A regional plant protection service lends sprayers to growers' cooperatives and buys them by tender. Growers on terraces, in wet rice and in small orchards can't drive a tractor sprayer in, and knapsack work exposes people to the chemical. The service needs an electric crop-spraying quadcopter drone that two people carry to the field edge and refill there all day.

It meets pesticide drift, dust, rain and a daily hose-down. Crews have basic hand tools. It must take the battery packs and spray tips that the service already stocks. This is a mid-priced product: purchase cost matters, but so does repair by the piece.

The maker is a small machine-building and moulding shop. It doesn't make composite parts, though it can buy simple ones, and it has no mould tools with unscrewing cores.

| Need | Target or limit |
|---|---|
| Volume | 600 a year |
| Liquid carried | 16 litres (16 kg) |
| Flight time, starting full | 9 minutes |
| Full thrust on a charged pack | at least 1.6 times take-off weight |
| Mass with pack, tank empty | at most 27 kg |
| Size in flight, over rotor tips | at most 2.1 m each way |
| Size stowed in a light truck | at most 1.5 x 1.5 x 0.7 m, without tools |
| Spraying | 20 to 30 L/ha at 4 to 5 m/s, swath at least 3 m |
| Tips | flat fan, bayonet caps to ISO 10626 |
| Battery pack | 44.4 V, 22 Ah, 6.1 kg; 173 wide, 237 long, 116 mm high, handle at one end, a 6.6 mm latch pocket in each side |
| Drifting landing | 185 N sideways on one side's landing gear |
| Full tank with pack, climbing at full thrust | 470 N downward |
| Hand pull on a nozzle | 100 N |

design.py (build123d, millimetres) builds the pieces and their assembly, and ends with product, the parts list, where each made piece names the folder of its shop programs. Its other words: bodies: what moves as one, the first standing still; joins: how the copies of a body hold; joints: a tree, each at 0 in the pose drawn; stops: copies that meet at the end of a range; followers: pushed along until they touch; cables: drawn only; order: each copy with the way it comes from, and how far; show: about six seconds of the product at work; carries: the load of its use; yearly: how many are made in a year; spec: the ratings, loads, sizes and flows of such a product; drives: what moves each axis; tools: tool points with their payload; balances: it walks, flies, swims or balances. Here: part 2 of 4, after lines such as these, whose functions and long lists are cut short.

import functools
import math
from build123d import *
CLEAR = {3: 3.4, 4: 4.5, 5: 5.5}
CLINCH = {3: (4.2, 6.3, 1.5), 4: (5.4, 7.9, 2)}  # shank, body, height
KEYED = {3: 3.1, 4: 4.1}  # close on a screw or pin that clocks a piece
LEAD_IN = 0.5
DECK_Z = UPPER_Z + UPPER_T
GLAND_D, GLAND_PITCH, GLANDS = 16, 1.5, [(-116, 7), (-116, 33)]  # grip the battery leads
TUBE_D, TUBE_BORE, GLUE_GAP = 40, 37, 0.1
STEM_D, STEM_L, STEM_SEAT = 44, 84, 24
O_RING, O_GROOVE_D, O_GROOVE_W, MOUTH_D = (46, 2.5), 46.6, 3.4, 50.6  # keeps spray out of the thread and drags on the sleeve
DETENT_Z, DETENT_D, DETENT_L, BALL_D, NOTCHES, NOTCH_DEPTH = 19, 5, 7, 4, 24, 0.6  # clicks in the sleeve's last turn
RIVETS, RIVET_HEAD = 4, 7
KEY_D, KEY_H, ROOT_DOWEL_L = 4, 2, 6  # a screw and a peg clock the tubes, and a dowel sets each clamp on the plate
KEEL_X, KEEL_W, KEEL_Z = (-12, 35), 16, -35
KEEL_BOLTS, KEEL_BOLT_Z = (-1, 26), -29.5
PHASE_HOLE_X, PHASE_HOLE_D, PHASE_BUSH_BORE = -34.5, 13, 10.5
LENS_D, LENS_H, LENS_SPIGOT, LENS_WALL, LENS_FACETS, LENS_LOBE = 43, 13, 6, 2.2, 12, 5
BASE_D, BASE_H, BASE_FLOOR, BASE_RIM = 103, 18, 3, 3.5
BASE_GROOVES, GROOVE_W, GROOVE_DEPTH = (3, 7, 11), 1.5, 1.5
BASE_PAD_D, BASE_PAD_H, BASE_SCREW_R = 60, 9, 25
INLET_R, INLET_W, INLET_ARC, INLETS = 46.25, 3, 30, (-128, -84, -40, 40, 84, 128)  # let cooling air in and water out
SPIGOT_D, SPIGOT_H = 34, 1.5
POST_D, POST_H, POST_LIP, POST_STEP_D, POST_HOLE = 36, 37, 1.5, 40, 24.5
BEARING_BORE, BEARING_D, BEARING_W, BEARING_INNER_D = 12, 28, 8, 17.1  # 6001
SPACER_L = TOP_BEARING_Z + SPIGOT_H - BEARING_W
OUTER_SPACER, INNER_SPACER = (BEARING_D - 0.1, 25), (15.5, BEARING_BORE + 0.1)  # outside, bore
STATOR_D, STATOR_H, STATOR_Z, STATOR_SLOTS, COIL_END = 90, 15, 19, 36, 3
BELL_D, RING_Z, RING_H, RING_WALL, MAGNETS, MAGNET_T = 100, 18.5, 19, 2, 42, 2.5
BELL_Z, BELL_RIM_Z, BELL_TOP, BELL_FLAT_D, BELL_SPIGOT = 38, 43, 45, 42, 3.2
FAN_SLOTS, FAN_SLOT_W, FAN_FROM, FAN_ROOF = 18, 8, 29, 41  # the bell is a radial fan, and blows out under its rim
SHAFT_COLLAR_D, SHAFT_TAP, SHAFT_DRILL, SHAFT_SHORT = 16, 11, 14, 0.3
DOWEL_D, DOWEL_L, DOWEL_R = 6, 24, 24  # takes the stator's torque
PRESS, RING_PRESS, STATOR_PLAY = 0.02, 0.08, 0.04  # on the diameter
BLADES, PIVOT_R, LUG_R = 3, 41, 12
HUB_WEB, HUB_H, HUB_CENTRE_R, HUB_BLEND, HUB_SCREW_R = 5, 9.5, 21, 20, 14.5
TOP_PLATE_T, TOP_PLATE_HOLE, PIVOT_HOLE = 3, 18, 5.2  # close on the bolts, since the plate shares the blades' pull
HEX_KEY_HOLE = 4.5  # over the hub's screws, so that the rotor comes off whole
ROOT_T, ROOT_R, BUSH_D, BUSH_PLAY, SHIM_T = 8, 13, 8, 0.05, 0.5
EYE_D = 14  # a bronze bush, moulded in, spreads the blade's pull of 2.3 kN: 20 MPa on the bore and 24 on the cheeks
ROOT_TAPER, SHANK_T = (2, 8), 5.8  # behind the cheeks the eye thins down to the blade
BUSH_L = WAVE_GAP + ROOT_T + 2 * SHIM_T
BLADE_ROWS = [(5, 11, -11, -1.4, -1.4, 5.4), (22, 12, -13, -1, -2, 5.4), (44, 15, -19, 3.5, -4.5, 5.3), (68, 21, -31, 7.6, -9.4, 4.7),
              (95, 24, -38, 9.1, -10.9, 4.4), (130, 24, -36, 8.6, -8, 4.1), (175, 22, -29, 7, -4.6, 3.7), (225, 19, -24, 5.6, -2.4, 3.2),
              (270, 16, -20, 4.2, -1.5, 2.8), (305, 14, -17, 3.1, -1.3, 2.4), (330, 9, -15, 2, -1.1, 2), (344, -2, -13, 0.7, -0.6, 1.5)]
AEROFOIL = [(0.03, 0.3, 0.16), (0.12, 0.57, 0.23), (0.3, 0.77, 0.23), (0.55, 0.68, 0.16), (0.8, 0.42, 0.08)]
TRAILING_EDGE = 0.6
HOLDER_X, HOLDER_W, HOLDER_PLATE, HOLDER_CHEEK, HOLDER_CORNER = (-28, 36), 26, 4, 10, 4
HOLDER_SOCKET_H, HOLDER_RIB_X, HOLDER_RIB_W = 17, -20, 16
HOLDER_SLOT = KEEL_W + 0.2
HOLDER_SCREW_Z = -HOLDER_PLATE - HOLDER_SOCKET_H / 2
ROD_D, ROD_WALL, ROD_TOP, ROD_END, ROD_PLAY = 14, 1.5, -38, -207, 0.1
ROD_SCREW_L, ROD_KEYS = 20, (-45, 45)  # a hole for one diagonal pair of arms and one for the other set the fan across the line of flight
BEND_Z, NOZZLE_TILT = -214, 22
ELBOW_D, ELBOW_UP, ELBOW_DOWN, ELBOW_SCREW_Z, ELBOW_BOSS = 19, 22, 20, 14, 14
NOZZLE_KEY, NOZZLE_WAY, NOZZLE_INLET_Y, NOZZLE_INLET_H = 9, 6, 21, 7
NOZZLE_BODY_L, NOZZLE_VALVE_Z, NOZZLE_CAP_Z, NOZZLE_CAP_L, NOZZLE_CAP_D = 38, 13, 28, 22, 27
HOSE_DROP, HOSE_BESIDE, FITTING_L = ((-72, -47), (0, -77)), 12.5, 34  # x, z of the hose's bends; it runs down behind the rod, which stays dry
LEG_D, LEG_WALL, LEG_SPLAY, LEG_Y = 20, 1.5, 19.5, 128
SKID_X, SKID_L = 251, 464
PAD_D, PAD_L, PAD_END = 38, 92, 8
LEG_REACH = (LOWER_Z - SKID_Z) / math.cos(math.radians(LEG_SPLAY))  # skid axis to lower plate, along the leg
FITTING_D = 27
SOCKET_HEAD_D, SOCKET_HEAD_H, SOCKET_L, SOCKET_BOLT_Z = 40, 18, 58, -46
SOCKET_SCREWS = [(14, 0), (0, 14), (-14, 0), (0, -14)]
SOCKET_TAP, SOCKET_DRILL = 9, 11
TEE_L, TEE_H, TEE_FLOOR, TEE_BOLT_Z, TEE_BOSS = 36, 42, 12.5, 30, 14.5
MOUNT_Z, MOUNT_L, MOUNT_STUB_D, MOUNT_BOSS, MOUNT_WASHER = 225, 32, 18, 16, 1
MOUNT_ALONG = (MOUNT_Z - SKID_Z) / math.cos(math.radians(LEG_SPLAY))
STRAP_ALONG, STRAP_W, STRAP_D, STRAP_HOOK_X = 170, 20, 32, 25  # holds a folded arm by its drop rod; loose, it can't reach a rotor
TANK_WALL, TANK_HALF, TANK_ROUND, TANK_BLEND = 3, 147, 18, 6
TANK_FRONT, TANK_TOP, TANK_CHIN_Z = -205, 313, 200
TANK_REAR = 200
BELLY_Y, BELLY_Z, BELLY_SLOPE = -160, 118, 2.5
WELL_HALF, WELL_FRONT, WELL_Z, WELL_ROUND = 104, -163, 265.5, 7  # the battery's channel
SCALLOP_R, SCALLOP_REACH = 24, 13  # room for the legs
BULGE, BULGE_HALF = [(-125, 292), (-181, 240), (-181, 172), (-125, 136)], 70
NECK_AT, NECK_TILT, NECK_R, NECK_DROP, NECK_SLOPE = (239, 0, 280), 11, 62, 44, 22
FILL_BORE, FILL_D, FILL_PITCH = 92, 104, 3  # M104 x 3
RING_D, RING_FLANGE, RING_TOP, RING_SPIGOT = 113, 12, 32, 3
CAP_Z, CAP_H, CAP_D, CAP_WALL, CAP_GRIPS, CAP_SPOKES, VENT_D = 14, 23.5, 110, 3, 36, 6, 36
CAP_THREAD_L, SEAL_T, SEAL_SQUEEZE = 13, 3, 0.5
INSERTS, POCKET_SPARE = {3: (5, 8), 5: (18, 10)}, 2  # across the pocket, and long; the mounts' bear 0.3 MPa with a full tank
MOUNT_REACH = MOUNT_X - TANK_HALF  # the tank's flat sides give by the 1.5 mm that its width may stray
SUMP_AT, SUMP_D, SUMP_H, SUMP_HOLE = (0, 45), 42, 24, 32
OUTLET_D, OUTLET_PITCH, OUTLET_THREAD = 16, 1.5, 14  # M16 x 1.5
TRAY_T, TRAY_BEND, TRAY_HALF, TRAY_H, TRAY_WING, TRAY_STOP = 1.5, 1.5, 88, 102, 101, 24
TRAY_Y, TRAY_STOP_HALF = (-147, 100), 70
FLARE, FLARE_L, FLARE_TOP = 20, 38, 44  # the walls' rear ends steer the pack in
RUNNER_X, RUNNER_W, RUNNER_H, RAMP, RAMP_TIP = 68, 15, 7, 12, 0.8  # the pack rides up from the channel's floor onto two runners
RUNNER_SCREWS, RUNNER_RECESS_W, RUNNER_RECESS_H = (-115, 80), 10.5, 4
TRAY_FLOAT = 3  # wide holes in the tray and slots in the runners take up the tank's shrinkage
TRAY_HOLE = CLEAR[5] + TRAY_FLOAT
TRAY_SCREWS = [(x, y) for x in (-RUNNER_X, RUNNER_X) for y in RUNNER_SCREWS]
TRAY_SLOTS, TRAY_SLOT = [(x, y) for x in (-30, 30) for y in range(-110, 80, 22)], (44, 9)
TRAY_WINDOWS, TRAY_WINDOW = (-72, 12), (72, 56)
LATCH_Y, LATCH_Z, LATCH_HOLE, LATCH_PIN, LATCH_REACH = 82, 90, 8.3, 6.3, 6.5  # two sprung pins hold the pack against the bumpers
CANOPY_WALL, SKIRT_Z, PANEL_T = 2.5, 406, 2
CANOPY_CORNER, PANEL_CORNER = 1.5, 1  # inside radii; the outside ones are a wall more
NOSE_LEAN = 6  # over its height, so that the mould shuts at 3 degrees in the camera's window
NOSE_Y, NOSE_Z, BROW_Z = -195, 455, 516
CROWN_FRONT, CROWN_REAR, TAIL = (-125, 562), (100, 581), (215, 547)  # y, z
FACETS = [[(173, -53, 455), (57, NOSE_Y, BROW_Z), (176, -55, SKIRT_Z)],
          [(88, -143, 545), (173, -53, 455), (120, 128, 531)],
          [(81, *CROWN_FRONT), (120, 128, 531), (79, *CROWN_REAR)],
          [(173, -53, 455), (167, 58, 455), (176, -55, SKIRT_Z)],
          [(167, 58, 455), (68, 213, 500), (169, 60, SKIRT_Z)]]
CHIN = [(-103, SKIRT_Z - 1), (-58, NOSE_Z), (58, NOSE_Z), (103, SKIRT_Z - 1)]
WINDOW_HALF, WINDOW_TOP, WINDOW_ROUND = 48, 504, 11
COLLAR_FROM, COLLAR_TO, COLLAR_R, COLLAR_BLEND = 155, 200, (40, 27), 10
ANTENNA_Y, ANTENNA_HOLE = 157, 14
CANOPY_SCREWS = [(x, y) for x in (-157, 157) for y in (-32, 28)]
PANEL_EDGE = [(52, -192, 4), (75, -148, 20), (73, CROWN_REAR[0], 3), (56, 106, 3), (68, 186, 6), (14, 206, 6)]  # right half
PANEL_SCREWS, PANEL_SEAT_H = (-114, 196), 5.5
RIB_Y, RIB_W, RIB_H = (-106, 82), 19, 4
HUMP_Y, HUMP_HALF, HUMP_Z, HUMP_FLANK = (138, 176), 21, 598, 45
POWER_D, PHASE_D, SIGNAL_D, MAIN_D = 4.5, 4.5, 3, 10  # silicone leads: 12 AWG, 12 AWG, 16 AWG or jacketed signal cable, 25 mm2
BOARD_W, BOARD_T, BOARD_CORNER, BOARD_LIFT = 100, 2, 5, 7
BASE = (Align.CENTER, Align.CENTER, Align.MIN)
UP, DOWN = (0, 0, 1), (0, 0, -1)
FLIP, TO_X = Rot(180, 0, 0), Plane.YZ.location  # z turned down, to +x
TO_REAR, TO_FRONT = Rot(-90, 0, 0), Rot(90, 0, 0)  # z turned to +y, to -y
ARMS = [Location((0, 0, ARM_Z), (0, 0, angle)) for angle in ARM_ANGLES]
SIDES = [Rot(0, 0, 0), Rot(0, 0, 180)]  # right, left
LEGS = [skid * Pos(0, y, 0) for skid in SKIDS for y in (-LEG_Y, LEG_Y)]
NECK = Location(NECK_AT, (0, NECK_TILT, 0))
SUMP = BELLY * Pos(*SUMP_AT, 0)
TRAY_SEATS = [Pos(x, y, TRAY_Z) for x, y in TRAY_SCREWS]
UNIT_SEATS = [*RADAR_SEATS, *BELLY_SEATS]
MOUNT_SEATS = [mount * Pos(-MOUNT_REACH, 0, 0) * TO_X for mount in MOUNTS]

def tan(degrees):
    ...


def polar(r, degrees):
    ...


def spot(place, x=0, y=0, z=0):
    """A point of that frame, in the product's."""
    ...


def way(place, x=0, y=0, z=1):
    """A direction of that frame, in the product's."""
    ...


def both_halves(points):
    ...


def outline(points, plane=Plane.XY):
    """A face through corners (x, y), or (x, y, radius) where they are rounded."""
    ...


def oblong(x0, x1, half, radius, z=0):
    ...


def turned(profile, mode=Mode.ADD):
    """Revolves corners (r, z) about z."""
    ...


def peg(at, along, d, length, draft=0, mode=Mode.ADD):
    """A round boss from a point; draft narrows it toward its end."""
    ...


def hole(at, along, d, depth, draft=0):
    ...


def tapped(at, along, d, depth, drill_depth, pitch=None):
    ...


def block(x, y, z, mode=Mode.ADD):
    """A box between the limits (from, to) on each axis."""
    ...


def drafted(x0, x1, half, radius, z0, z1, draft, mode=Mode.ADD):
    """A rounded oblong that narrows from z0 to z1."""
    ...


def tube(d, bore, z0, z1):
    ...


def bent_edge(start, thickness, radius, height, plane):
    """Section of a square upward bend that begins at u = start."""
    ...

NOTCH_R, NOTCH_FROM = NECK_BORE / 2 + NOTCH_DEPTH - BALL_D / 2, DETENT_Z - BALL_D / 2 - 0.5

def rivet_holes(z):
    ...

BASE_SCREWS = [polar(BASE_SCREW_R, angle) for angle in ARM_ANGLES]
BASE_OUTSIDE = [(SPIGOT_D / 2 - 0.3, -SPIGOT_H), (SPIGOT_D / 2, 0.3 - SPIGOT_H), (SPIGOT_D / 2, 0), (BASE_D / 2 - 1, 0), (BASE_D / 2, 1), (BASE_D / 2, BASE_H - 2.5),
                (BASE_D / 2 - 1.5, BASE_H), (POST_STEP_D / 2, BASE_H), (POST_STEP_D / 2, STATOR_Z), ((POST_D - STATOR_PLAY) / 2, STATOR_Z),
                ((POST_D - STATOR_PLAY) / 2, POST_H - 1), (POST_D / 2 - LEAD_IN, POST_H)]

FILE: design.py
BASE_INSIDE = [(POST_HOLE / 2, POST_H), (POST_HOLE / 2, POST_H - POST_LIP), ((BEARING_D - PRESS) / 2, POST_H - POST_LIP), ((BEARING_D - PRESS) / 2, 0.3 - SPIGOT_H),
               (BEARING_D / 2 + 0.3, -SPIGOT_H)]
BELL_OUTSIDE = [(BELL_FLAT_D / 2, BELL_TOP), (BELL_D / 2 - 0.6, BELL_RIM_Z), (BELL_D / 2, BELL_RIM_Z - 0.6), (BELL_D / 2, RING_Z + RING_H),
                (BELL_D / 2 - RING_WALL + RING_PRESS / 2, RING_Z + RING_H), (BELL_D / 2 - RING_WALL + RING_PRESS / 2, RING_Z + RING_H - BELL_SPIGOT + 0.3),
                (BELL_D / 2 - RING_WALL - 0.3, RING_Z + RING_H - BELL_SPIGOT)]
BELL_INSIDE = [(STATOR_D / 2 + 0.5, RING_Z + RING_H - BELL_SPIGOT), (STATOR_D / 2 - 1, BELL_Z), (BEARING_BORE / 2 + 0.5, BELL_Z), (BEARING_BORE / 2, BELL_Z + 0.5),
               (BEARING_BORE / 2, BELL_TOP)]
SHAFT_FOOT, SHAFT_HEAD = SHAFT_SHORT - SPIGOT_H, BELL_TOP + HUB_WEB - SHAFT_SHORT
SHAFT_OUTSIDE = [(BEARING_BORE / 2 - LEAD_IN, SHAFT_FOOT), (BEARING_BORE / 2, SHAFT_FOOT + LEAD_IN), (BEARING_BORE / 2, POST_H - POST_LIP), (SHAFT_COLLAR_D / 2, POST_H - POST_LIP),
                 (SHAFT_COLLAR_D / 2, BELL_Z), (BEARING_BORE / 2 + PRESS / 2, BELL_Z), (BEARING_BORE / 2 + PRESS / 2, SHAFT_HEAD - LEAD_IN), (BEARING_BORE / 2 - LEAD_IN, SHAFT_HEAD)]
HUB_SCREWS = [polar(HUB_SCREW_R, 360 / BLADES * (i + 0.5)) for i in range(BLADES)]
HUB_PIVOTS = [polar(PIVOT_R, 360 / BLADES * i) for i in range(BLADES)]


def make_motor_base():
    with BuildPart() as base:
        turned([*BASE_OUTSIDE, *BASE_INSIDE])
        with BuildSketch(Plane.XY.offset(BASE_PAD_H)):
            Circle(BASE_D / 2 - BASE_RIM)
            Circle(POST_STEP_D / 2, mode=Mode.SUBTRACT)
        extrude(amount=BASE_H - BASE_PAD_H, mode=Mode.SUBTRACT)
        with BuildSketch(Plane.XY.offset(BASE_FLOOR)):
            Circle(BASE_D / 2 - BASE_RIM)
            Circle(BASE_PAD_D / 2, mode=Mode.SUBTRACT)
        extrude(amount=BASE_PAD_H - BASE_FLOOR, mode=Mode.SUBTRACT)
        for z in BASE_GROOVES:
            turned([(BASE_D / 2 - GROOVE_DEPTH, z), (BASE_D, z), (BASE_D, z + GROOVE_W), (BASE_D / 2 - GROOVE_DEPTH, z + GROOVE_W)], Mode.SUBTRACT)
        with BuildSketch():
            for angle in INLETS:
                SlotArc(CenterArc((0, 0), INLET_R, angle - INLET_ARC / 2, INLET_ARC, mode=Mode.PRIVATE), INLET_W)
        extrude(amount=BASE_FLOOR, mode=Mode.SUBTRACT)
        for x, y in BASE_SCREWS:
            hole((x, y, 0), UP, 4, BASE_PAD_H)
        hole((PHASE_HOLE_X, 0, 0), UP, PHASE_HOLE_D, BASE_PAD_H)
        hole((DOWEL_R, 0, 0), UP, DOWEL_D - PRESS, BASE_PAD_H)
    return base.part


def make_motor_bell():
    with BuildPart() as bell:
        turned([*BELL_OUTSIDE, *BELL_INSIDE])
        with BuildSketch(Plane.XY.offset(FAN_ROOF)):
            with PolarLocations(BELL_D / 2, FAN_SLOTS):
                SlotCenterToCenter(BELL_D - 2 * FAN_FROM, FAN_SLOT_W)
        extrude(amount=RING_Z - FAN_ROOF, mode=Mode.SUBTRACT)
        for x, y in HUB_SCREWS:
            hole((x, y, BELL_Z), UP, 4, BELL_TOP - BELL_Z)
    return bell.part


def make_motor_shaft():
    with BuildPart() as shaft:
        turned([(0, SHAFT_FOOT), *SHAFT_OUTSIDE, (0, SHAFT_HEAD)])
        tapped((0, 0, SHAFT_FOOT), UP, 5, SHAFT_TAP, SHAFT_DRILL)
        tapped((0, 0, SHAFT_HEAD), DOWN, 5, SHAFT_TAP, SHAFT_DRILL)
    return shaft.part


def make_bearing_spacer():
    with BuildPart() as spacer:
        tube(*OUTER_SPACER, 0, SPACER_L)
    return spacer.part


def make_shaft_spacer():
    with BuildPart() as spacer:
        tube(*INNER_SPACER, 0, SPACER_L)
    return spacer.part


# ================================================================ rotor
def star():
    """Outline of hub and top plate."""
    with BuildSketch() as face:
        Circle(HUB_CENTRE_R)
        with PolarLocations(PIVOT_R / 2, BLADES):
            SlotCenterToCenter(PIVOT_R, 2 * LUG_R)
        fillet([v for v in face.vertices() if abs(math.hypot(v.X, v.Y) - HUB_CENTRE_R) < 0.01 and abs(v.Y) > 1], HUB_BLEND)
    return face.sketch


def make_hub():
    with BuildPart() as hub:
        extrude(star(), HUB_WEB)
        for x, y in HUB_PIVOTS:
            peg((x, y, 0), UP, 2 * LUG_R, HUB_H)
            hole((x, y, 0), UP, 5, HUB_H)
        for x, y in HUB_SCREWS:
            hole((x, y, 0), UP, CLEAR[4], HUB_WEB)
        hole((0, 0, 0), UP, BEARING_BORE + 0.1, HUB_WEB)
    return hub.part


def make_hub_plate():
    with BuildPart() as plate:
        extrude(star(), TOP_PLATE_T)
        for x, y in HUB_PIVOTS:
            hole((x, y, 0), UP, PIVOT_HOLE, TOP_PLATE_T)
        for x, y in HUB_SCREWS:
            hole((x, y, 0), UP, HEX_KEY_HOLE, TOP_PLATE_T)
        hole((0, 0, 0), UP, TOP_PLATE_HOLE, TOP_PLATE_T)
    return plate.part


def aerofoil(x, lead_y, trail_y, lead_z, trail_z, thickness):
    def point(along, lift):
        return lead_y + (trail_y - lead_y) * along, lead_z + (trail_z - lead_z) * along + lift

    steps = [0, *(math.sqrt(row[0]) for row in AEROFOIL), 1]
    upper = [point(0, 0), *(point(u, above * thickness) for u, above, _ in AEROFOIL), point(1, TRAILING_EDGE / 2)]
    lower = [point(0, 0), *(point(u, -below * thickness - u * TRAILING_EDGE / 2) for u, _, below in AEROFOIL), point(1, -TRAILING_EDGE / 2)]
    with BuildSketch(Plane.YZ.offset(x)) as section:
        with BuildLine():
            for side in (upper, lower):
                add(Edge.make_spline([Vector(p) for p in side], parameters=steps))
            Line(upper[-1], lower[-1])
        make_face()
    return section.sketch


@functools.cache
def make_blade_anticlockwise():
    # Blades are weighed after moulding, and fitted in threes that match within 0.1 g
    with BuildPart() as blade:
        turned([(0, -ROOT_T / 2), (ROOT_R - 0.2, -ROOT_T / 2), (ROOT_R, BLADE_ROWS[0][3]), (ROOT_R - 0.2, ROOT_T / 2), (0, ROOT_T / 2)])
        for side in (1, -1):
            taper = [(ROOT_TAPER[0], ROOT_T / 2), (ROOT_TAPER[1], SHANK_T / 2), (ROOT_R + 1, SHANK_T / 2), (ROOT_R + 1, ROOT_T / 2)]
            extrude(outline([(x, side * z) for x, z in taper], Plane.XZ), ROOT_R + 1, both=True, mode=Mode.SUBTRACT)
        loft([aerofoil(*row) for row in BLADE_ROWS])
        hole((0, 0, -ROOT_T), UP, EYE_D, 2 * ROOT_T)
    return blade.part


def make_blade_clockwise():
    with BuildPart() as blade:
        add(mirror(make_blade_anticlockwise(), Plane.XZ, mode=Mode.PRIVATE))
    return blade.part


BUSH_BORE = 5.1


def make_pivot_bush():
    with BuildPart() as bush:
        tube(BUSH_D - BUSH_PLAY, BUSH_BORE, 0, BUSH_L)
    return bush.part


def make_blade_bush():
    with BuildPart() as bush:
        tube(EYE_D, BUSH_D, -ROOT_T / 2, ROOT_T / 2)
    return bush.part


# ================================================================ drop rod
def holder_socket():
    with BuildSketch() as face:
        Circle(HOLDER_W / 2)
        with Locations((HOLDER_RIB_X / 2, 0)):
            RectangleRounded(-HOLDER_RIB_X, HOLDER_RIB_W, 1)
        fillet([v for v in face.vertices() if abs(abs(v.Y) - HOLDER_RIB_W / 2) < 0.01 and v.X > HOLDER_RIB_X + 2], 6)
    return face.sketch


def make_rod_holder():
    """Origin under the pod's keel."""
    with BuildPart() as holder:
        extrude(oblong(*HOLDER_X, HOLDER_W / 2, HOLDER_CORNER, -HOLDER_PLATE), HOLDER_PLATE + HOLDER_CHEEK)
        block(HOLDER_X, (-HOLDER_SLOT / 2, HOLDER_SLOT / 2), (0, HOLDER_CHEEK), Mode.SUBTRACT)
        extrude(Pos(0, 0, -HOLDER_PLATE) * holder_socket(), -HOLDER_SOCKET_H)
        hole((0, 0, ROD_TOP - KEEL_Z), DOWN, ROD_D + ROD_PLAY, HOLDER_SOCKET_H + HOLDER_PLATE)
        hole((0, 0, -HOLDER_SOCKET_H - HOLDER_PLATE), UP, ROD_D + ROD_PLAY + 2 * LEAD_IN, LEAD_IN, 45)
        hole((0, 0, HOLDER_SCREW_Z), (1, 0, 0), 4, HOLDER_W / 2)
        for x in KEEL_BOLTS:
            hole((x, -HOLDER_W, KEEL_BOLT_Z - KEEL_Z), (0, 1, 0), CLEAR[4], 2 * HOLDER_W)
    return holder.part


def make_drop_rod():
    """A dry strut. At each end a screw passes its near wall, which clocks it, and presses its far wall into the seat."""
    with BuildPart() as rod:
        tube(ROD_D, ROD_D - 2 * ROD_WALL, ROD_END, ROD_TOP)
        for angle in ROD_KEYS:
            hole((0, 0, KEEL_Z + HOLDER_SCREW_Z), (*polar(1, angle), 0), KEYED[4], ROD_D)
        hole((0, 0, BEND_Z + ELBOW_SCREW_Z), (0, -1, 0), KEYED[3], ROD_D)
    return rod.part


def rod_screw_head(d):
    """How far from the rod's axis a screw's head stands when its tip bears."""
    return ROD_SCREW_L - math.sqrt((ROD_D / 2 - ROD_WALL) ** 2 - (d * 0.38) ** 2)


# ================================================================ landing gear: z along the leg
SOCKET_RISE = SOCKET_HEAD_D / 2 * tan(LEG_SPLAY) + 1
SOCKET_OUTSIDE = [(FITTING_D / 2 - 1, -SOCKET_L), (FITTING_D / 2, 1 - SOCKET_L), (FITTING_D / 2, -SOCKET_HEAD_H - 6), (SOCKET_HEAD_D / 2, 3 - SOCKET_HEAD_H), (SOCKET_HEAD_D / 2, SOCKET_RISE)]
SOCKET_INSIDE = [(6, SOCKET_RISE), (6, -SOCKET_HEAD_H), (LEG_D / 2 + 0.05, -SOCKET_HEAD_H), (LEG_D / 2 + 0.05, LEAD_IN - SOCKET_L), (LEG_D / 2 + LEAD_IN, -SOCKET_L)]
LEVEL = Rot(0, LEG_SPLAY, 0)  # the frame's axes, seen from a leg


def make_leg_socket():
    """Origin on the face that bears on the lower plate."""
    with BuildPart() as socket:
        turned([*SOCKET_OUTSIDE, *SOCKET_INSIDE])
        split(bisect_by=Plane(LEVEL), keep=Keep.BOTTOM)
        for u, v in SOCKET_SCREWS:
            tapped(spot(LEVEL, u, v), way(LEVEL, z=-1), 4, SOCKET_TAP, SOCKET_DRILL)
        hole((0, -FITTING_D, SOCKET_BOLT_Z), (0, 1, 0), CLEAR[4], 2 * FITTING_D)
    return socket.part


def make_leg():
    with BuildPart() as leg:
        tube(LEG_D, LEG_D - 2 * LEG_WALL, TEE_FLOOR, LEG_REACH - SOCKET_HEAD_H)
        hole((-LEG_D, 0, TEE_BOLT_Z), (1, 0, 0), CLEAR[4], 2 * LEG_D)
        hole(spot(Pos(0, 0, MOUNT_ALONG) * LEVEL, -LEG_D), way(LEVEL, 1, 0, 0), CLEAR[5], 2 * LEG_D)
        hole((0, -LEG_D, LEG_REACH + SOCKET_BOLT_Z), (0, 1, 0), CLEAR[4], 2 * LEG_D)
    return leg.part


def make_skid():
    with BuildPart() as skid:
        with BuildSketch(Plane.XZ):
            Circle(LEG_D / 2)
            Circle(LEG_D / 2 - LEG_WALL, mode=Mode.SUBTRACT)
        extrude(amount=SKID_L / 2, both=True)
        for y in (-LEG_Y, LEG_Y):
            hole((-LEG_D, y, 0), (1, 0, 0), CLEAR[4], 2 * LEG_D)
    return skid.part


SLIP_D, CORE_DRAFT = LEG_D + 0.1, 0.5  # moulded seats of legs and skids, at their narrowest


def seat_core(mouth, along, depth, mode):
    peg(mouth, along, SLIP_D + 2 * depth * tan(CORE_DRAFT), depth, CORE_DRAFT, mode)


TEE_CORES = [((0, -TEE_L / 2, 0), (0, 1, 0), TEE_L / 2), ((0, TEE_L / 2, 0), (0, -1, 0), TEE_L / 2), ((0, 0, TEE_H), DOWN, TEE_H - TEE_FLOOR)]
TEE_THROAT = ((0, 0, TEE_FLOOR), DOWN, LEG_D - 2, TEE_FLOOR, 1)


def make_skid_tee():
    with BuildPart() as tee:
        peg((0, -TEE_L / 2, 0), (0, 1, 0), FITTING_D + 0.5, TEE_L)
        peg((0, 0, 0), UP, FITTING_D - 0.5, TEE_H)
        for z in (0, TEE_BOLT_Z):
            for side in (1, -1):
                peg((side * 10, 0, z), (side, 0, 0), 11, TEE_BOSS - 10, 3)
            hole((-TEE_BOSS, 0, z), (1, 0, 0), CLEAR[4], 2 * TEE_BOSS)
        for core in TEE_CORES:
            seat_core(*core, Mode.SUBTRACT)
        hole(*TEE_THROAT)
    return tee.part


MOUNT_CORES = [((0, 0, side * MOUNT_L / 2), (0, 0, -side), MOUNT_L / 2) for side in (1, -1)]
MOUNT_STUB = [(-MOUNT_REACH, 0), (-MOUNT_REACH, 3), (0.1 - MOUNT_REACH, MOUNT_STUB_D / 2), (0, MOUNT_STUB_D / 2), (0, 5), (MOUNT_BOSS - 0.04, 5), (MOUNT_BOSS, 3), (MOUNT_BOSS, 0)]
MOUNT_WINDOW = (3.2 - MOUNT_REACH, -FITTING_D / 4, 5)  # from, to and half its height


@functools.cache
def mount_moulding():
    with BuildPart() as mount:
        peg((0, 0, -MOUNT_L / 2), UP, FITTING_D - 0.5, MOUNT_L)
        with BuildPart(mode=Mode.PRIVATE) as stub:
            revolve(outline(MOUNT_STUB, Plane.XZ), Axis.X)
            for side in (TO_REAR, TO_FRONT):
                with BuildPart(mode=Mode.PRIVATE) as pin:
                    extrude(oblong(*MOUNT_WINDOW, 2), MOUNT_STUB_D, taper=-1)
                add(side * pin.part, mode=Mode.SUBTRACT)
        add(LEVEL * stub.part)
        for core in MOUNT_CORES:
            seat_core(*core, Mode.SUBTRACT)
    return mount.part


def make_tank_mount():
    """One bolt passes through the collar and the leg, and into the tank."""
    with BuildPart() as mount:
        add(mount_moulding())
        hole(spot(LEVEL, MOUNT_BOSS + 1), way(LEVEL, -1, 0, 0), CLEAR[5], MOUNT_REACH + MOUNT_BOSS + 2)
    return mount.part


def make_arm_strap():
    """As wound round its leg for flight. The hook's mouth lies across the pull, and snaps over a drop rod."""
    with BuildPart() as strap:
        tube(STRAP_D, LEG_D - 0.2, -STRAP_W / 2, STRAP_W / 2)  # its eye is stretched over the leg
        peg((STRAP_HOOK_X, 0, -STRAP_W / 2), UP, ROD_D + 6, STRAP_W)
        hole((STRAP_HOOK_X, 0, -STRAP_W / 2), UP, ROD_D + 0.5, STRAP_W)
        block((STRAP_HOOK_X, STRAP_HOOK_X + ROD_D), (-6, 6), (-STRAP_W / 2, STRAP_W / 2), Mode.SUBTRACT)
    return strap.part


PAD_BORE = LEG_D - 2  # the foam is stretched over the skid
PAD_OUTSIDE = [(0, PAD_END - 1.5), (7, PAD_END - 1.5), (8.5, PAD_END), (PAD_D / 2, PAD_END, 6), (PAD_D / 2, PAD_END - PAD_L, 4), (0, PAD_END - PAD_L)]


def make_foot_pad():
    """Origin at the skid's end."""
    with BuildPart() as pad:
        turned(PAD_OUTSIDE)
        hole((0, 0, 0), DOWN, PAD_BORE, PAD_L)
    return pad.part


# ================================================================ tank
def inset_corners(points, inset):
    """The corners of a convex outline whose sides have moved in."""
    centre = sum((Vector(p) for p in points), Vector()) / len(points)
    normals = []
    for a, b in zip(points, [*points[1:], points[0]]):
        normal = (Vector(b) - Vector(a)).normalized().cross(Vector(UP))
        normals.append(normal if normal.dot(centre - Vector(a)) > 0 else -normal)
    moved = [Vector(p) + (m + n) * inset / (1 + m.dot(n)) for p, m, n in zip(points, [normals[-1], *normals], normals)]
    return [(p.X, p.Y) for p in moved]


def tank_hull(inset):
    side = [(TANK_FRONT, TANK_CHIN_Z), (BELLY_Y, BELLY_Z), (TANK_REAR, BELLY_Z + (TANK_REAR - BELLY_Y) * tan(BELLY_SLOPE)), (TANK_REAR, TANK_TOP), (TANK_FRONT, TANK_TOP)]
    with BuildPart() as hull:
        extrude(outline(inset_corners(side, inset), Plane.YZ), TANK_HALF - inset, both=True)
        fillet(hull.edges(), TANK_ROUND - inset)
        with BuildPart(mode=Mode.SUBTRACT) as well:
            block((-WELL_HALF - inset, WELL_HALF + inset), (WELL_FRONT - inset, TANK_REAR + 30), (WELL_Z - inset, TANK_TOP + 30))
            fillet(well.edges(), WELL_ROUND + inset)
        rim = [e for e in hull.edges(Select.LAST) if all(v.Z > TANK_TOP - inset - 0.01 for v in e.vertices()) and abs(e.center().X) < WELL_HALF + inset + 1
               and e.center().Y > WELL_FRONT - inset - 1]
        fillet(rim, WELL_ROUND - inset)
        with BuildPart(mode=Mode.SUBTRACT):
            for leg in LEGS:
                peg(spot(leg, SCALLOP_R - SCALLOP_REACH, 0, MOUNT_ALONG), way(leg), 2 * (SCALLOP_R + inset), 150)
    return hull.part


def tank_neck(inset):
    r, reach, slope = NECK_R - inset, 2 * NECK_R - 14, NECK_SLOPE + NECK_TILT
    knee = -NECK_DROP - r * tan(45 - slope / 2)
    with BuildPart() as neck:
        side = [(-reach, -inset), (r, -inset), (r, knee, r), (-reach, knee - (reach + r) * tan(slope))]
        extrude(outline(side, Plane.XZ), r + 1, both=True)
        fillet([e for e in neck.edges() if abs(e.center().Y) > r and e.center().X > 1 - reach and e.center().Z < -inset - 1], r - 3)
        fillet([e for e in neck.edges() if abs(e.center().Z + inset) < 0.01 and e.center().X > 1 - reach], TANK_WALL + 2 - inset)
        split(bisect_by=Plane(NECK.inverse() * Pos(TANK_HALF - 16, 0, 0) * TO_X))
    return NECK * neck.part


def tank_bulge(inset):
    with BuildPart() as bulge:
        extrude(outline(inset_corners(BULGE, inset), Plane.XZ), BULGE_HALF - inset, both=True)
        fillet([e for e in bulge.edges() if e.center().X < BULGE[0][0] - 10], TANK_ROUND - inset)
        split(bisect_by=Plane.YZ.offset(16 - TANK_HALF), keep=Keep.BOTTOM)
    return bulge.part


@functools.cache
def tank_body(inset):
    with BuildPart() as body:
        add(tank_hull(inset))
        for swelling in (tank_bulge(inset), tank_neck(inset)):
            hull = body.part
            add(swelling)
            fillet(new_edges(hull, swelling, combined=body.part), TANK_BLEND + inset)
    return body.part


TANK_OPENINGS = [(SUMP * FLIP, SUMP_HOLE), (NECK, FILL_BORE + 4)]  # frame (z out of the wall, on its outside) and diameter
INSERT_SEATS = [(seat, INSERTS[d][0], INSERTS[d][1] + POCKET_SPARE) for d, seats in ((3, UNIT_SEATS), (5, [*MOUNT_SEATS, *TRAY_SEATS])) for seat in seats]


def insert_boss(d, depth):
    """The wall, as it forms over a pocket's pin."""
    with BuildPart() as boss:
        turned([(0, 0), (d / 2 + TANK_WALL, 0), (d / 2 + TANK_WALL, -depth - TANK_WALL, TANK_WALL), (0, -depth - TANK_WALL)])
    return boss.part


def make_tank():
    with BuildPart() as tank:
        add(tank_body(0))
        with BuildPart(mode=Mode.SUBTRACT):
            add(tank_body(TANK_WALL))
            add([seat * insert_boss(d, depth) for seat, d, depth in INSERT_SEATS], mode=Mode.SUBTRACT)
        with BuildPart(mode=Mode.SUBTRACT):
            for seat, d, depth in INSERT_SEATS:
                peg(spot(seat), way(seat, z=-1), d, depth)
            for place, d in TANK_OPENINGS:
                peg(spot(place, z=1), way(place, z=-1), d, TANK_WALL + 2)
    return tank.part


MOUNT_INSERT_D, MOUNT_INSERT_L = INSERTS[5][0] + RING_PRESS, INSERTS[5][1]  # before the knurl raises it by 0.4
MOUNT_INSERT_OUTSIDE = [(MOUNT_INSERT_D / 2 - LEAD_IN, -MOUNT_INSERT_L), (MOUNT_INSERT_D / 2, LEAD_IN - MOUNT_INSERT_L), (MOUNT_INSERT_D / 2, 0)]


def make_mount_insert():
    """z = 0 on its face, flush with the wall; the melt flows into its diamond knurl."""
    with BuildPart() as insert:
        turned([(0, -MOUNT_INSERT_L), *MOUNT_INSERT_OUTSIDE, (0, 0)])
        hole((0, 0, 0), DOWN, 5, MOUNT_INSERT_L)
    return insert.part


RING_OUTSIDE = [(FILL_D / 2 - 1.5, RING_TOP), (FILL_D / 2, RING_TOP - 1.5), (FILL_D / 2, RING_FLANGE + 5), (FILL_D / 2 - 2, RING_FLANGE + 5), (FILL_D / 2 - 2, RING_FLANGE),
                (RING_D / 2 - 2, RING_FLANGE), (RING_D / 2, RING_FLANGE - 2), (RING_D / 2, 0), (FILL_BORE / 2 + 1.8, 0), (FILL_BORE / 2 + 1.8, -RING_SPIGOT)]


def make_filler_ring():
    with BuildPart() as ring:
        turned([*RING_OUTSIDE, (FILL_BORE / 2 - 1, -RING_SPIGOT), (FILL_BORE / 2 - 1, RING_TOP)])
    return ring.part


CAP_CEILING = CAP_H - CAP_WALL
VENT_H, VENT_HOLE = 4, 6.4


@functools.cache
def cap_outside():
    with BuildPart() as cap:
        turned([(0, 0), (CAP_D / 2, 0), (CAP_D / 2 - 0.4, CAP_H, 4), (VENT_D / 2 + 1, CAP_H), (VENT_D / 2, CAP_H + VENT_H, 1.5), (0, CAP_H + VENT_H)])
        with BuildPart(mode=Mode.PRIVATE) as grip:
            peg((CAP_D / 2 - 0.6, 0, 0), UP, 4.4, CAP_H - 4, 1.2)
        with PolarLocations(0, CAP_GRIPS):
            add(grip.part)
        with BuildPart(mode=Mode.PRIVATE) as spoke:
            drafted(VENT_D / 2 - 3, CAP_D / 2 - 7, 1.5, 0.5, CAP_H, CAP_H + 2.5, 10)
        with PolarLocations(0, CAP_SPOKES):
            add(spoke.part)
    return cap.part


def cap_room(mode):
    """As moulded, before the thread is cut."""
    r = (FILL_D - FILL_PITCH) / 2
    turned([(0, 0), (r, 0), (r - 0.2, CAP_CEILING), (VENT_D / 2 - 2, CAP_CEILING), (VENT_D / 2 - 3, CAP_CEILING + VENT_H), (VENT_HOLE / 2, CAP_CEILING + VENT_H),
            (VENT_HOLE / 2, CAP_H + VENT_H), (0, CAP_H + VENT_H)], mode)


CAP_RELIEF = 6


def make_filler_cap():
    with BuildPart() as cap:
        add(cap_outside())
        cap_room(Mode.SUBTRACT)
        hole((0, 0, 0), UP, FILL_D, CAP_THREAD_L)
        hole((0, 0, CAP_THREAD_L), UP, FILL_D + 0.4, CAP_RELIEF)
    return cap.part


SUMP_OUTSIDE = [(SUMP_HOLE / 2 - 0.15, TANK_WALL), (SUMP_HOLE / 2 - 0.15, 0), (SUMP_D / 2, 0), (SUMP_D / 2, 5 - SUMP_H), (SUMP_D / 2 - 5, -SUMP_H)]
SUMP_INSIDE = [(OUTLET_D / 2, -SUMP_H), (OUTLET_D / 2, OUTLET_THREAD - SUMP_H), (12, OUTLET_THREAD + 4 - SUMP_H), (12, TANK_WALL)]


def make_sump():
    with BuildPart() as sump:
        turned([*SUMP_OUTSIDE, *SUMP_INSIDE])
    return sump.part


TRAY_FLAT_HALF = TRAY_HALF - TRAY_BEND
WING_Z = 12

def make_battery_tray():
    """A channel with a stop at its front; the walls' front ends turn outward, and their rear ends flare."""
    outer = TRAY_BEND + TRAY_T
    with BuildPart() as tray:
        block((-TRAY_FLAT_HALF, TRAY_FLAT_HALF), TRAY_Y, (0, TRAY_T))
        with BuildPart() as wall:
            extrude(bent_edge(TRAY_FLAT_HALF, TRAY_T, TRAY_BEND, TRAY_H, Plane.XZ.offset(-TRAY_Y[1])), TRAY_Y[1] - TRAY_Y[0])
            front = TRAY_Y[0] - outer
            wing = [(TRAY_HALF, TRAY_Y[0] + 1), (TRAY_HALF, front, outer), (TRAY_WING, front), (TRAY_WING, front + TRAY_T), (TRAY_HALF + TRAY_T, front + TRAY_T, TRAY_BEND),
                    (TRAY_HALF + TRAY_T, TRAY_Y[0] + 1)]
            extrude(outline(wing, Plane.XY.offset(WING_Z)), TRAY_H - WING_Z)
            bend = Location((TRAY_HALF + outer, TRAY_Y[1]), -FLARE)
            inside, outside = ([(TRAY_HALF + outer - r, TRAY_Y[1] - 1), (TRAY_HALF + outer - r, TRAY_Y[1] + r * tan(FLARE / 2), r), spot(bend, -r, FLARE_L)[:2]] for r in (outer, TRAY_BEND))
            extrude(outline([*outside, *reversed(inside)], Plane.XY.offset(WING_Z)), FLARE_TOP - WING_Z)
            with BuildSketch(Plane.YZ.offset(TRAY_HALF)):
                with Locations(*((y, TRAY_H / 2) for y in TRAY_WINDOWS)):
                    RectangleRounded(*TRAY_WINDOW, 10)
                with Locations((LATCH_Y, LATCH_Z)):
                    Circle(LATCH_HOLE / 2)
            extrude(amount=TRAY_T, mode=Mode.SUBTRACT)
            mirror(about=Plane.YZ)
        extrude(bent_edge(-TRAY_Y[0], TRAY_T, TRAY_BEND, TRAY_STOP, Plane(SIDES[1] * TO_X)), TRAY_STOP_HALF, both=True)
        with BuildSketch():
            with Locations(*TRAY_SLOTS):
                SlotOverall(*TRAY_SLOT)
            with Locations(*TRAY_SCREWS):
                Circle(TRAY_HOLE / 2)
        extrude(amount=TRAY_T, mode=Mode.SUBTRACT)
    return tray.part


RUNNER_TOP = TRAY_T + RUNNER_H


def runner_side():
    """x runs to the rear, and y up from the channel's floor; the ramp overhangs the tray's rear edge."""
    front, heel = TRAY_Y[0] + 2, TRAY_Y[1] + 1
    tip = heel + (RUNNER_TOP - RAMP_TIP) / tan(RAMP)
    return outline([(front, TRAY_T), (heel, TRAY_T), (heel, 0), (tip, 0), (tip, RAMP_TIP), (heel, RUNNER_TOP, 20), (front, RUNNER_TOP)])


def runner_slots(width):
    """On the runner's top, one at each screw."""
    with BuildSketch(Plane((0, RUNNER_TOP, RUNNER_W / 2), x_dir=(1, 0, 0), z_dir=(0, 1, 0))) as slots:
        with Locations(*((x, 0) for x in RUNNER_SCREWS)):
            SlotCenterToCenter(TRAY_FLOAT, width)
    return slots.sketch


def make_battery_runner():
    with BuildPart() as runner:
        extrude(runner_side(), RUNNER_W)
        extrude(runner_slots(CLEAR[5]), -RUNNER_H, mode=Mode.SUBTRACT)
        extrude(runner_slots(RUNNER_RECESS_W), -RUNNER_RECESS_H, mode=Mode.SUBTRACT)
    return runner.part


# ================================================================ canopy
def facet(a, b, c):
    """The plane through three corners, facing out of the canopy."""
    normal = (Vector(b) - Vector(a)).cross(Vector(c) - Vector(a))
    return Plane(a, z_dir=normal if normal.dot(Vector(a) - Vector(0, 0, NOSE_Z)) > 0 else -normal)


def spine(a, b):
    """The plane across the canopy through two points (y, z)."""
    return facet((0, *a), (1, *a), (0, *b))


BROW_FACE, CROWN_FACE, TAIL_FACE = spine((NOSE_Y, BROW_Z), CROWN_FRONT), spine(CROWN_FRONT, CROWN_REAR), spine(CROWN_REAR, TAIL)
END_FACES = [spine((NOSE_Y - NOSE_LEAN, SKIRT_Z), (NOSE_Y, BROW_Z)), spine(TAIL, (TAIL[0] + 6, SKIRT_Z))]


def roof_z(y):
    """Height of the canopy's top on its centre line."""
    (y0, z0), (y1, z1) = (CROWN_FRONT, CROWN_REAR) if y < CROWN_REAR[0] else (CROWN_REAR, TAIL)
    return z0 + (z1 - z0) * (y - y0) / (y1 - y0)


def faceted(planes, inset, bottom):
    with BuildPart() as body:
        block((-250, 250), (-250, 250), (bottom, HUMP_Z + 20))
        for plane in planes:
            split(bisect_by=plane.offset(-inset), keep=Keep.BOTTOM)
    return body.part


def rounded(planes, inset, radius, bottom):
    """A faceted body with that radius on all its edges."""
    with BuildPart() as body:
        add(faceted(planes, inset + radius, bottom))
        offset(amount=radius, kind=Kind.ARC)
    return body.part


@functools.cache
def canopy_body(inset):
    sides = [facet(*((side * x, y, z) for x, y, z in corners)) for corners in FACETS for side in (1, -1)]
    return rounded([BROW_FACE, CROWN_FACE, TAIL_FACE, *END_FACES, *sides], inset, CANOPY_CORNER + CANOPY_WALL - inset, SKIRT_Z - 10)


def collar(inset):
    """A hood over one arm, open below."""
    faces = []
    past = 3 if inset else 0
    for x, radius in ((COLLAR_FROM - past, COLLAR_R[0] - inset), (COLLAR_TO + past, COLLAR_R[1] - inset)):
        radius += (COLLAR_R[0] - COLLAR_R[1]) / (COLLAR_TO - COLLAR_FROM) * past * (1 if x < COLLAR_TO else -1)
        y, z = polar(radius, 3)
        foot = (y + (z + 25) * tan(3), -25)
        with BuildSketch(Plane.YZ.offset(x)) as section:
            with BuildLine():
                ThreePointArc((y, z), (0, radius), (-y, z))
                Polyline((-y, z), (-foot[0], foot[1]), foot, (y, z))
            make_face()
        faces.append(section.sketch)
    with BuildPart() as hood:
        loft(faces)
        if not inset:
            split(bisect_by=Plane((COLLAR_TO, 0, -26), z_dir=(1, 0, tan(2))), keep=Keep.BOTTOM)
    return hood.part


@functools.cache
def canopy_outside():
    with BuildPart() as canopy:
        add(canopy_body(0))
        shell, hoods = canopy.part, [arm * collar(0) for arm in ARMS]
        add(hoods)
        fillet([e for e in new_edges(shell, *hoods, combined=canopy.part) if e.bounding_box().max.Z > SKIRT_Z], COLLAR_BLEND)
        split(bisect_by=Plane.XY.offset(SKIRT_Z))
    return canopy.part


PANEL_SEATS = [(0, y, roof_z(y) - 1.5) for y in PANEL_SCREWS]
HEAT_INSERT_D, HEAT_INSERT_L, BOSS_D = 4, 4, 8


def panel_insert_seats():
    for x, y, z in PANEL_SEATS:
        hole((x, y, z + 4), DOWN, HEAT_INSERT_D, HEAT_INSERT_L + 4)
        hole((x, y, z), DOWN, 3.4, 8)


def make_canopy():
    with BuildPart() as canopy:
        add(canopy_outside())
        add([canopy_body(CANOPY_WALL), *(arm * collar(CANOPY_WALL) for arm in ARMS)], mode=Mode.SUBTRACT)
        with BuildPart():
            for x, y in CANOPY_SCREWS:
                peg((x, y, DECK_Z), UP, BOSS_D, 50, -1)
            for x, y, z in PANEL_SEATS:
                peg((x, y, z + 5), DOWN, BOSS_D + 0.5, 13, 1)
            add(canopy_outside(), mode=Mode.INTERSECT)
        window = [(WINDOW_HALF + 1.5, NOSE_Z), (WINDOW_HALF, WINDOW_TOP, WINDOW_ROUND)]
        extrude(outline([CHIN[3], CHIN[2], *both_halves(window), CHIN[1], CHIN[0]], Plane.XZ.offset(120)), 100, mode=Mode.SUBTRACT)
        hole((0, ANTENNA_Y, TAIL[1]), UP, ANTENNA_HOLE + 1, 40, 1)
        for x, y in CANOPY_SCREWS:
            hole((x, y, DECK_Z), UP, HEAT_INSERT_D, HEAT_INSERT_L)
            hole((x, y, DECK_Z), UP, 3.4, 20, 0.5)
        panel_insert_seats()
    return canopy.part


def hump(inset):
    front, rear = HUMP_Y
    top = spine((front, HUMP_Z), (rear, HUMP_Z))
    flanks = [facet((side * HUMP_HALF, front, HUMP_Z), (side * HUMP_HALF, rear, HUMP_Z), (side * (HUMP_HALF + 10 * tan(HUMP_FLANK)), front, HUMP_Z - 10)) for side in (1, -1)]
    ends = [spine((CROWN_REAR[0], CROWN_REAR[1] + PANEL_T - 0.5), (front, HUMP_Z)), spine((rear, HUMP_Z), (rear + 7, TAIL[1]))]
    return rounded([top, *flanks, *ends], inset, PANEL_CORNER + PANEL_T - inset, TAIL[1] - 5)


def rib(inset):
    along = Plane(Location((0, 0, roof_z(0) + PANEL_T), (math.degrees(math.atan(roof_z(1) - roof_z(0))), 0, 0)) * Rot(0, 0, 90))
    with BuildPart() as body:
        drafted(RIB_Y[0] + inset, RIB_Y[1] - inset, RIB_W / 2 + 1 - inset, 3, -3, RIB_H - inset, 15)
        fillet(body.edges().group_by(Axis.Z)[-1], PANEL_CORNER + (PANEL_T - inset) / 2)
    return along.location * body.part


@functools.cache
def panel_outside():
    """The roof panel's top, filled down to the canopy's nose."""
    with BuildPart() as panel:
        add(faceted([BROW_FACE, CROWN_FACE, TAIL_FACE], -PANEL_T, NOSE_Z))
        for swelling in (rib(0), hump(0)):
            roof = panel.part
            add(swelling)
            fillet(new_edges(roof, swelling, combined=panel.part), PANEL_CORNER)
        for x, y, z in PANEL_SEATS:
            peg((x, y, z - 3), UP, BOSS_D + 2, 3 + PANEL_SEAT_H, 3)
        extrude(outline(both_halves(PANEL_EDGE), Plane.XY.offset(NOSE_Z)), HUMP_Z, mode=Mode.INTERSECT)
    return panel.part


def make_roof_panel():
    with BuildPart() as panel:
        add(panel_outside())
        add([faceted([BROW_FACE, CROWN_FACE, TAIL_FACE], 0, NOSE_Z - 1), rib(PANEL_T), hump(PANEL_T)], mode=Mode.SUBTRACT)
        for x, y, z in PANEL_SEATS:
            hole((x, y, z - 3), UP, CLEAR[3], 10)
    return panel.part


# ================================================================ standard parts
CAP_HEAD = {3: (5.5, 3, 2.5), 4: (7, 4, 3), 5: (8.5, 5, 4)}  # ISO 4762: diameter, height, key
BUTTON_HEAD = {3: (5.7, 1.65, 2), 4: (7.6, 2.2, 2.5), 5: (9.5, 2.75, 3)}  # ISO 7380


def hexagon(across, z0, z1, mode=Mode.ADD):
    extrude(outline([polar(across / math.sqrt(3), 60 * i) for i in range(6)], Plane.XY.offset(z0)), z1 - z0, mode=mode)


def make_cap_screw(d, length):
    head, high, key = CAP_HEAD[d]
    with BuildPart() as screw:
        turned([(0, -length), (d * 0.38, -length), (d / 2, d * 0.12 - length), (d / 2, 0), (head / 2, 0), (head / 2, high * 0.9), (head * 0.45, high), (0, high)])
        hexagon(key, high * 0.45, high, Mode.SUBTRACT)
    return screw.part


def make_button_screw(d, length):
    head, high, key = BUTTON_HEAD[d]
    with BuildPart() as screw:
        turned([(0, -length), (d * 0.38, -length), (d / 2, d * 0.12 - length), (d / 2, 0), (head / 2, 0), (head / 2, high * 0.15), (head * 0.45, high * 0.4), (head * 0.22, high), (0, high)])
        hexagon(key, high * 0.4, high, Mode.SUBTRACT)
    return screw.part


def make_nut(d, across, high, collar=0):
    with BuildPart() as nut:
        hexagon(across, 0, high)
        if collar:
            peg((0, 0, high), UP, across - 0.4, collar, 15)
        hole((0, 0, 0), UP, d, high + collar)
    return nut.part


def make_ring(d, bore, z0, z1):
    with BuildPart() as ring:
        tube(d, bore, z0, z1)
    return ring.part


def make_clinch_nut(d):
    shank, body, high = CLINCH[d]
    with BuildPart() as nut:
        turned([(d / 2, -0.9), (shank / 2, -0.9), (shank / 2, 0), (body / 2, 0), (body / 2, high), (d / 2, high)])
    return nut.part


def make_blind_rivet(outside, bore):
    """As set through round walls of these diameters."""
    grip = outside / 2 - math.sqrt(bore ** 2 / 4 - 2.7 ** 2)
    with BuildPart() as rivet:
        turned([(1, 1.3), (RIVET_HEAD / 2 - 1.2, 1.1), (RIVET_HEAD / 2, 0.3), (RIVET_HEAD / 2, 0), (2, 0), (2, -grip), (2.7, -grip), (2.7, -grip - 1.5), (1, -grip - 2.5)])
    return rivet.part


def make_pin(d, length):
    with BuildPart() as pin:
        peg((0, 0, 0), UP, d, length)
        chamfer(pin.edges().filter_by(GeomType.CIRCLE), 0.4)
    return pin.part


def make_grommet(seat, wall, bores):
    """In a wall from z = 0 up; bores are (x, y, diameter)."""
    with BuildPart() as grommet:
        turned([(0, -1.5), (seat / 2 + 1.5, -1.5), (seat / 2 + 1.5, 0), (seat / 2, 0), (seat / 2, wall), (seat / 2 + 1.5, wall), (seat / 2 + 1.5, wall + 1.5), (0, wall + 1.5)])
        for x, y, d in bores:
            hole((x, y, -1.5), UP, d, wall + 3)
    return grommet.part


def make_o_ring():
    """As stretched into its groove."""
    with BuildPart() as ring:
        Torus((O_GROOVE_D + O_RING[1]) / 2, O_RING[1] / 2)
    return ring.part


DETENT_TOP = math.sqrt(STEM_D ** 2 - DETENT_D ** 2) / 2  # from the arm's axis, as is the ball's centre
BALL_OUT, BALL_IN = 0.3, 0.8  # the ball's travel from the floor of a notch


def make_detent_case():
    """Its spring is left out"""
    with BuildPart() as case:
        peg((0, 0, DETENT_TOP), DOWN, DETENT_D, DETENT_L)
        hole((0, 0, NOTCH_R + BALL_OUT), DOWN, BALL_D + 0.06, BALL_OUT + BALL_IN + BALL_D / 2)
        with Locations((0, 0, NOTCH_R + BALL_OUT)):
            Sphere(BALL_D / 2 + 0.02, mode=Mode.SUBTRACT)
    return case.part


def make_detent_ball():
    with BuildPart() as ball:
        with Locations((0, 0, NOTCH_R)):
            Sphere(BALL_D / 2)
    return ball.part


LATCH_BARREL, LATCH_FLARE, LATCH_TRAVEL = 12, 0.7, LATCH_REACH + 0.5


def make_latch_barrel():
    """As set: its shank is flared over inside the tray's wall; z = 0 on the wall's outside. Its spring is left out"""
    with BuildPart() as barrel:
        peg((0, 0, 0), DOWN, LATCH_HOLE, TRAY_T)
        peg((0, 0, -TRAY_T), DOWN, LATCH_HOLE + 2 * LATCH_FLARE, LATCH_FLARE, 30)
        peg((0, 0, 0), UP, 10.3, LATCH_BARREL)
        hole((0, 0, LATCH_BARREL - 1.5), DOWN, LATCH_PIN + 0.1, 2 * LATCH_BARREL)
        hole((0, 0, 0), UP, 4.1, LATCH_BARREL)
    return barrel.part


def make_latch_pin():
    """Pulled out and turned, it stays out while the pack is changed."""
    tip, shoulder = -TRAY_T - LATCH_REACH, LATCH_BARREL - 1.5 - LATCH_TRAVEL
    with BuildPart() as pin:
        turned([(0, tip), (LATCH_PIN / 2, tip, 1.5), (LATCH_PIN / 2, shoulder), (2, shoulder), (2, LATCH_BARREL), (6.4, LATCH_BARREL), (6.4, LATCH_BARREL + 5, 1.5), (0, LATCH_BARREL + 5)])
    return pin.part


def make_gland():
    """M16 x 1.5, EN 62444; its thread points down."""
    with BuildPart() as gland:
        turned([(0, -8), (GLAND_D / 2, -8), (GLAND_D / 2, 0), (7.6, 0), (7.6, 5.5), (10.6, 5.5), (10.6, 19), (10, 20.1), (7.6, 25), (0, 25)])
        hexagon(19, 0, 3.5)
        hole((0, 0, -8), UP, MAIN_D + 0.2, 33)
    return gland.part


def make_board_spacer():
    with BuildPart() as spacer:
        hexagon(5.5, 0, BOARD_LIFT)
        peg((0, 0, 0), DOWN, 3, 6)
        hole((0, 0, BOARD_LIFT), DOWN, 3, BOARD_LIFT - 2)
    return spacer.part


def make_arm_tube(z0, z1, rivet_z, key_z):
    with BuildPart() as arm:
        tube(TUBE_D, TUBE_BORE, z0, z1)
        rivet_holes(rivet_z)
        hole((0, -TUBE_D, key_z), (0, 1, 0), KEYED[KEY_D], 2 * TUBE_D)
    return arm.part


# ================================================================ bought units of the drive
def make_stator():
    """Laminated core with a coil on each tooth."""
    yoke = 31
    with BuildPart() as stator:
        with BuildSketch(Plane.XY.offset(STATOR_Z)):
            Circle(yoke)
            with PolarLocations(STATOR_D / 2 - 0.8, STATOR_SLOTS):
                Rectangle(1.4, 6.2)
            with PolarLocations((STATOR_D / 2 + yoke) / 2 - 1, STATOR_SLOTS):
                Rectangle(STATOR_D / 2 - yoke + 1, 3)
            with PolarLocations(DOWEL_R, 6):
                Circle(DOWEL_D / 2 + 0.05, mode=Mode.SUBTRACT)
            Circle(POST_D / 2, mode=Mode.SUBTRACT)
        extrude(amount=STATOR_H)
        with Locations((0, 0, STATOR_Z + STATOR_H / 2)), PolarLocations(yoke + 6.2, STATOR_SLOTS):
            Box(11, 5.2, STATOR_H + 2 * COIL_END)
    return stator.part


def make_magnet_ring():
    inside = BELL_D / 2 - RING_WALL
    with BuildPart() as ring:
        tube(BELL_D, 2 * inside, RING_Z, RING_Z + RING_H)
        with Locations((0, 0, STATOR_Z)), PolarLocations(inside - MAGNET_T / 2 + 0.2, MAGNETS):
            Box(MAGNET_T + 0.4, 5.6, STATOR_H, align=BASE)
    return ring.part


def make_box(size, radius=3):
    with BuildPart() as box:
        extrude(oblong(-size[0] / 2, size[0] / 2, size[1] / 2, radius), size[2])
    return box.part


def make_lamp_board():
    with BuildPart() as board:
        peg((0, 0, 0), UP, TUBE_D - 2 * LENS_WALL - 0.2, 1.6)
        with Locations((0, 0, 1.6)), PolarLocations(9, 6):
            Box(3.5, 3.5, 1.5, align=BASE)
    return board.part


# ================================================================ bought units of the sprayer
HOSE_D, SUCTION_D = 8, 12


def port(at, along, length, hose=HOSE_D):
    """A push-in socket with its release collar, from its root to its mouth."""
    peg(at, along, hose + 5.5, length - 2.5)
    peg(at, along, hose + 3, length)


def waterway(at, along, length, hose=HOSE_D):
    hole(at, along, hose - 2.5, length)
    hole(Vector(at) + Vector(along) * length, -Vector(along), hose + 0.2, min(length - 3, 12))


def make_rod_fitting():
    """In the hose, so that the nozzle comes off with its rod."""
    with BuildPart() as fitting:
        for along in (UP, DOWN):
            port((0, 0, 0), along, FITTING_L / 2)
        for along in (UP, DOWN):
            waterway((0, 0, 0), along, FITTING_L / 2)
    return fitting.part


def make_nozzle_elbow():
    """The nozzle's dry shank: a seat for the rod above, and a square that keys the body below."""
    mouth = Rot(0, -NOZZLE_TILT, 0) * Pos(0, 0, -ELBOW_DOWN)
    with BuildPart() as elbow:
        with BuildLine() as path:
            FilletPolyline((0, 0, ELBOW_UP), (0, 0, 0), spot(mouth), radius=15)
        with BuildSketch(Plane.XY.offset(ELBOW_UP)):
            Circle(ELBOW_D / 2)
        sweep(path=path.line)
        peg((0, -5, ELBOW_SCREW_Z), (0, -1, 0), 8.5, ELBOW_BOSS - 5, 6)
        hole((0, 0, ROD_END - BEND_Z), UP, ROD_D + ROD_PLAY, ELBOW_UP)
        hole((0, 0, ELBOW_UP), DOWN, ROD_D + ROD_PLAY + 2 * LEAD_IN, LEAD_IN, 45)
        hole((0, 0, ELBOW_SCREW_Z), (0, -1, 0), 3, ELBOW_BOSS)
        with Locations(mouth):
            Box(NOZZLE_KEY, NOZZLE_KEY, NOZZLE_KEY, align=BASE, mode=Mode.SUBTRACT)
    return elbow.part


NOZZLE_D, FEED_D, FEED_Z, INLET_MOUTH = 17, 4.5, -NOZZLE_INLET_H / 2, 16


def make_nozzle_body():
    """With the anti-drip diaphragm under its knob; origin at the elbow's mouth."""
    with BuildPart() as body:
        Box(NOZZLE_KEY, NOZZLE_KEY, NOZZLE_KEY, align=BASE)
        peg((0, 0, 0), DOWN, NOZZLE_D, NOZZLE_BODY_L)
        peg((0, 0, -NOZZLE_VALVE_Z), (1, 0, 0), 11, 15)
        with BuildPart(mode=Mode.PRIVATE) as knob:
            turned([(0, 0), (11, 0), (14.5, 6, 4), (14.5, 18, 5), (8, 24), (0, 24)])
        add(Pos(12, 0, -NOZZLE_VALVE_Z) * TO_X * knob.part)
        hole((0, 0, -1), DOWN, NOZZLE_WAY, NOZZLE_BODY_L)
        hole((0, -NOZZLE_D, FEED_Z), (0, 1, 0), FEED_D, 2 * NOZZLE_D)
    return body.part


def make_nozzle_inlet():
    """A banjo on the body; its seals are left out"""
    with BuildPart() as inlet:
        peg((0, 0, 0), DOWN, NOZZLE_D + 4, NOZZLE_INLET_H)
        block((-4, 4), (0, NOZZLE_INLET_Y), (-NOZZLE_INLET_H, 0))
        port((0, NOZZLE_INLET_Y, -NOZZLE_INLET_H), UP, NOZZLE_INLET_H + INLET_MOUTH)
        waterway((0, NOZZLE_INLET_Y, 1 - NOZZLE_INLET_H), UP, NOZZLE_INLET_H + INLET_MOUTH - 1)
        hole((0, 0, FEED_Z), (0, 1, 0), FEED_D, NOZZLE_INLET_Y)
        hole((0, 0, 0), DOWN, NOZZLE_D, NOZZLE_INLET_H)
    return inlet.part


def make_nozzle_cap():
    """Bayonet cap with the flat-fan tip, ISO 10626; the bayonet keys the slit along x, across the line of flight."""
    with BuildPart() as cap:
        turned([(0, 0), (NOZZLE_CAP_D / 2 - 2, 0), (NOZZLE_CAP_D / 2 - 2, -13), (7.5, -NOZZLE_CAP_L), (5, -NOZZLE_CAP_L), (4, -NOZZLE_CAP_L - 5), (0, -NOZZLE_CAP_L - 5)])
        with BuildPart(mode=Mode.PRIVATE) as wing:
            extrude(outline([(9, 0), (NOZZLE_CAP_D / 2, 0), (NOZZLE_CAP_D / 2, -9), (9, -19)], Plane.XZ), 2, both=True)
        with PolarLocations(0, 6):
            add(wing.part)
        hole((0, 0, 0), DOWN, NOZZLE_D, NOZZLE_BODY_L - NOZZLE_CAP_Z)
        hole((0, 0, 0), DOWN, NOZZLE_WAY - 1, NOZZLE_CAP_L + 2)
        block((-3, 3), (-0.5, 0.5), (-NOZZLE_CAP_L - 6, -NOZZLE_CAP_L), Mode.SUBTRACT)
    return cap.part


OUTLET_Z, OUTLET_L = -SUMP_H - 11, 34
STRAINER_D, STRAINER_L = 13, 22
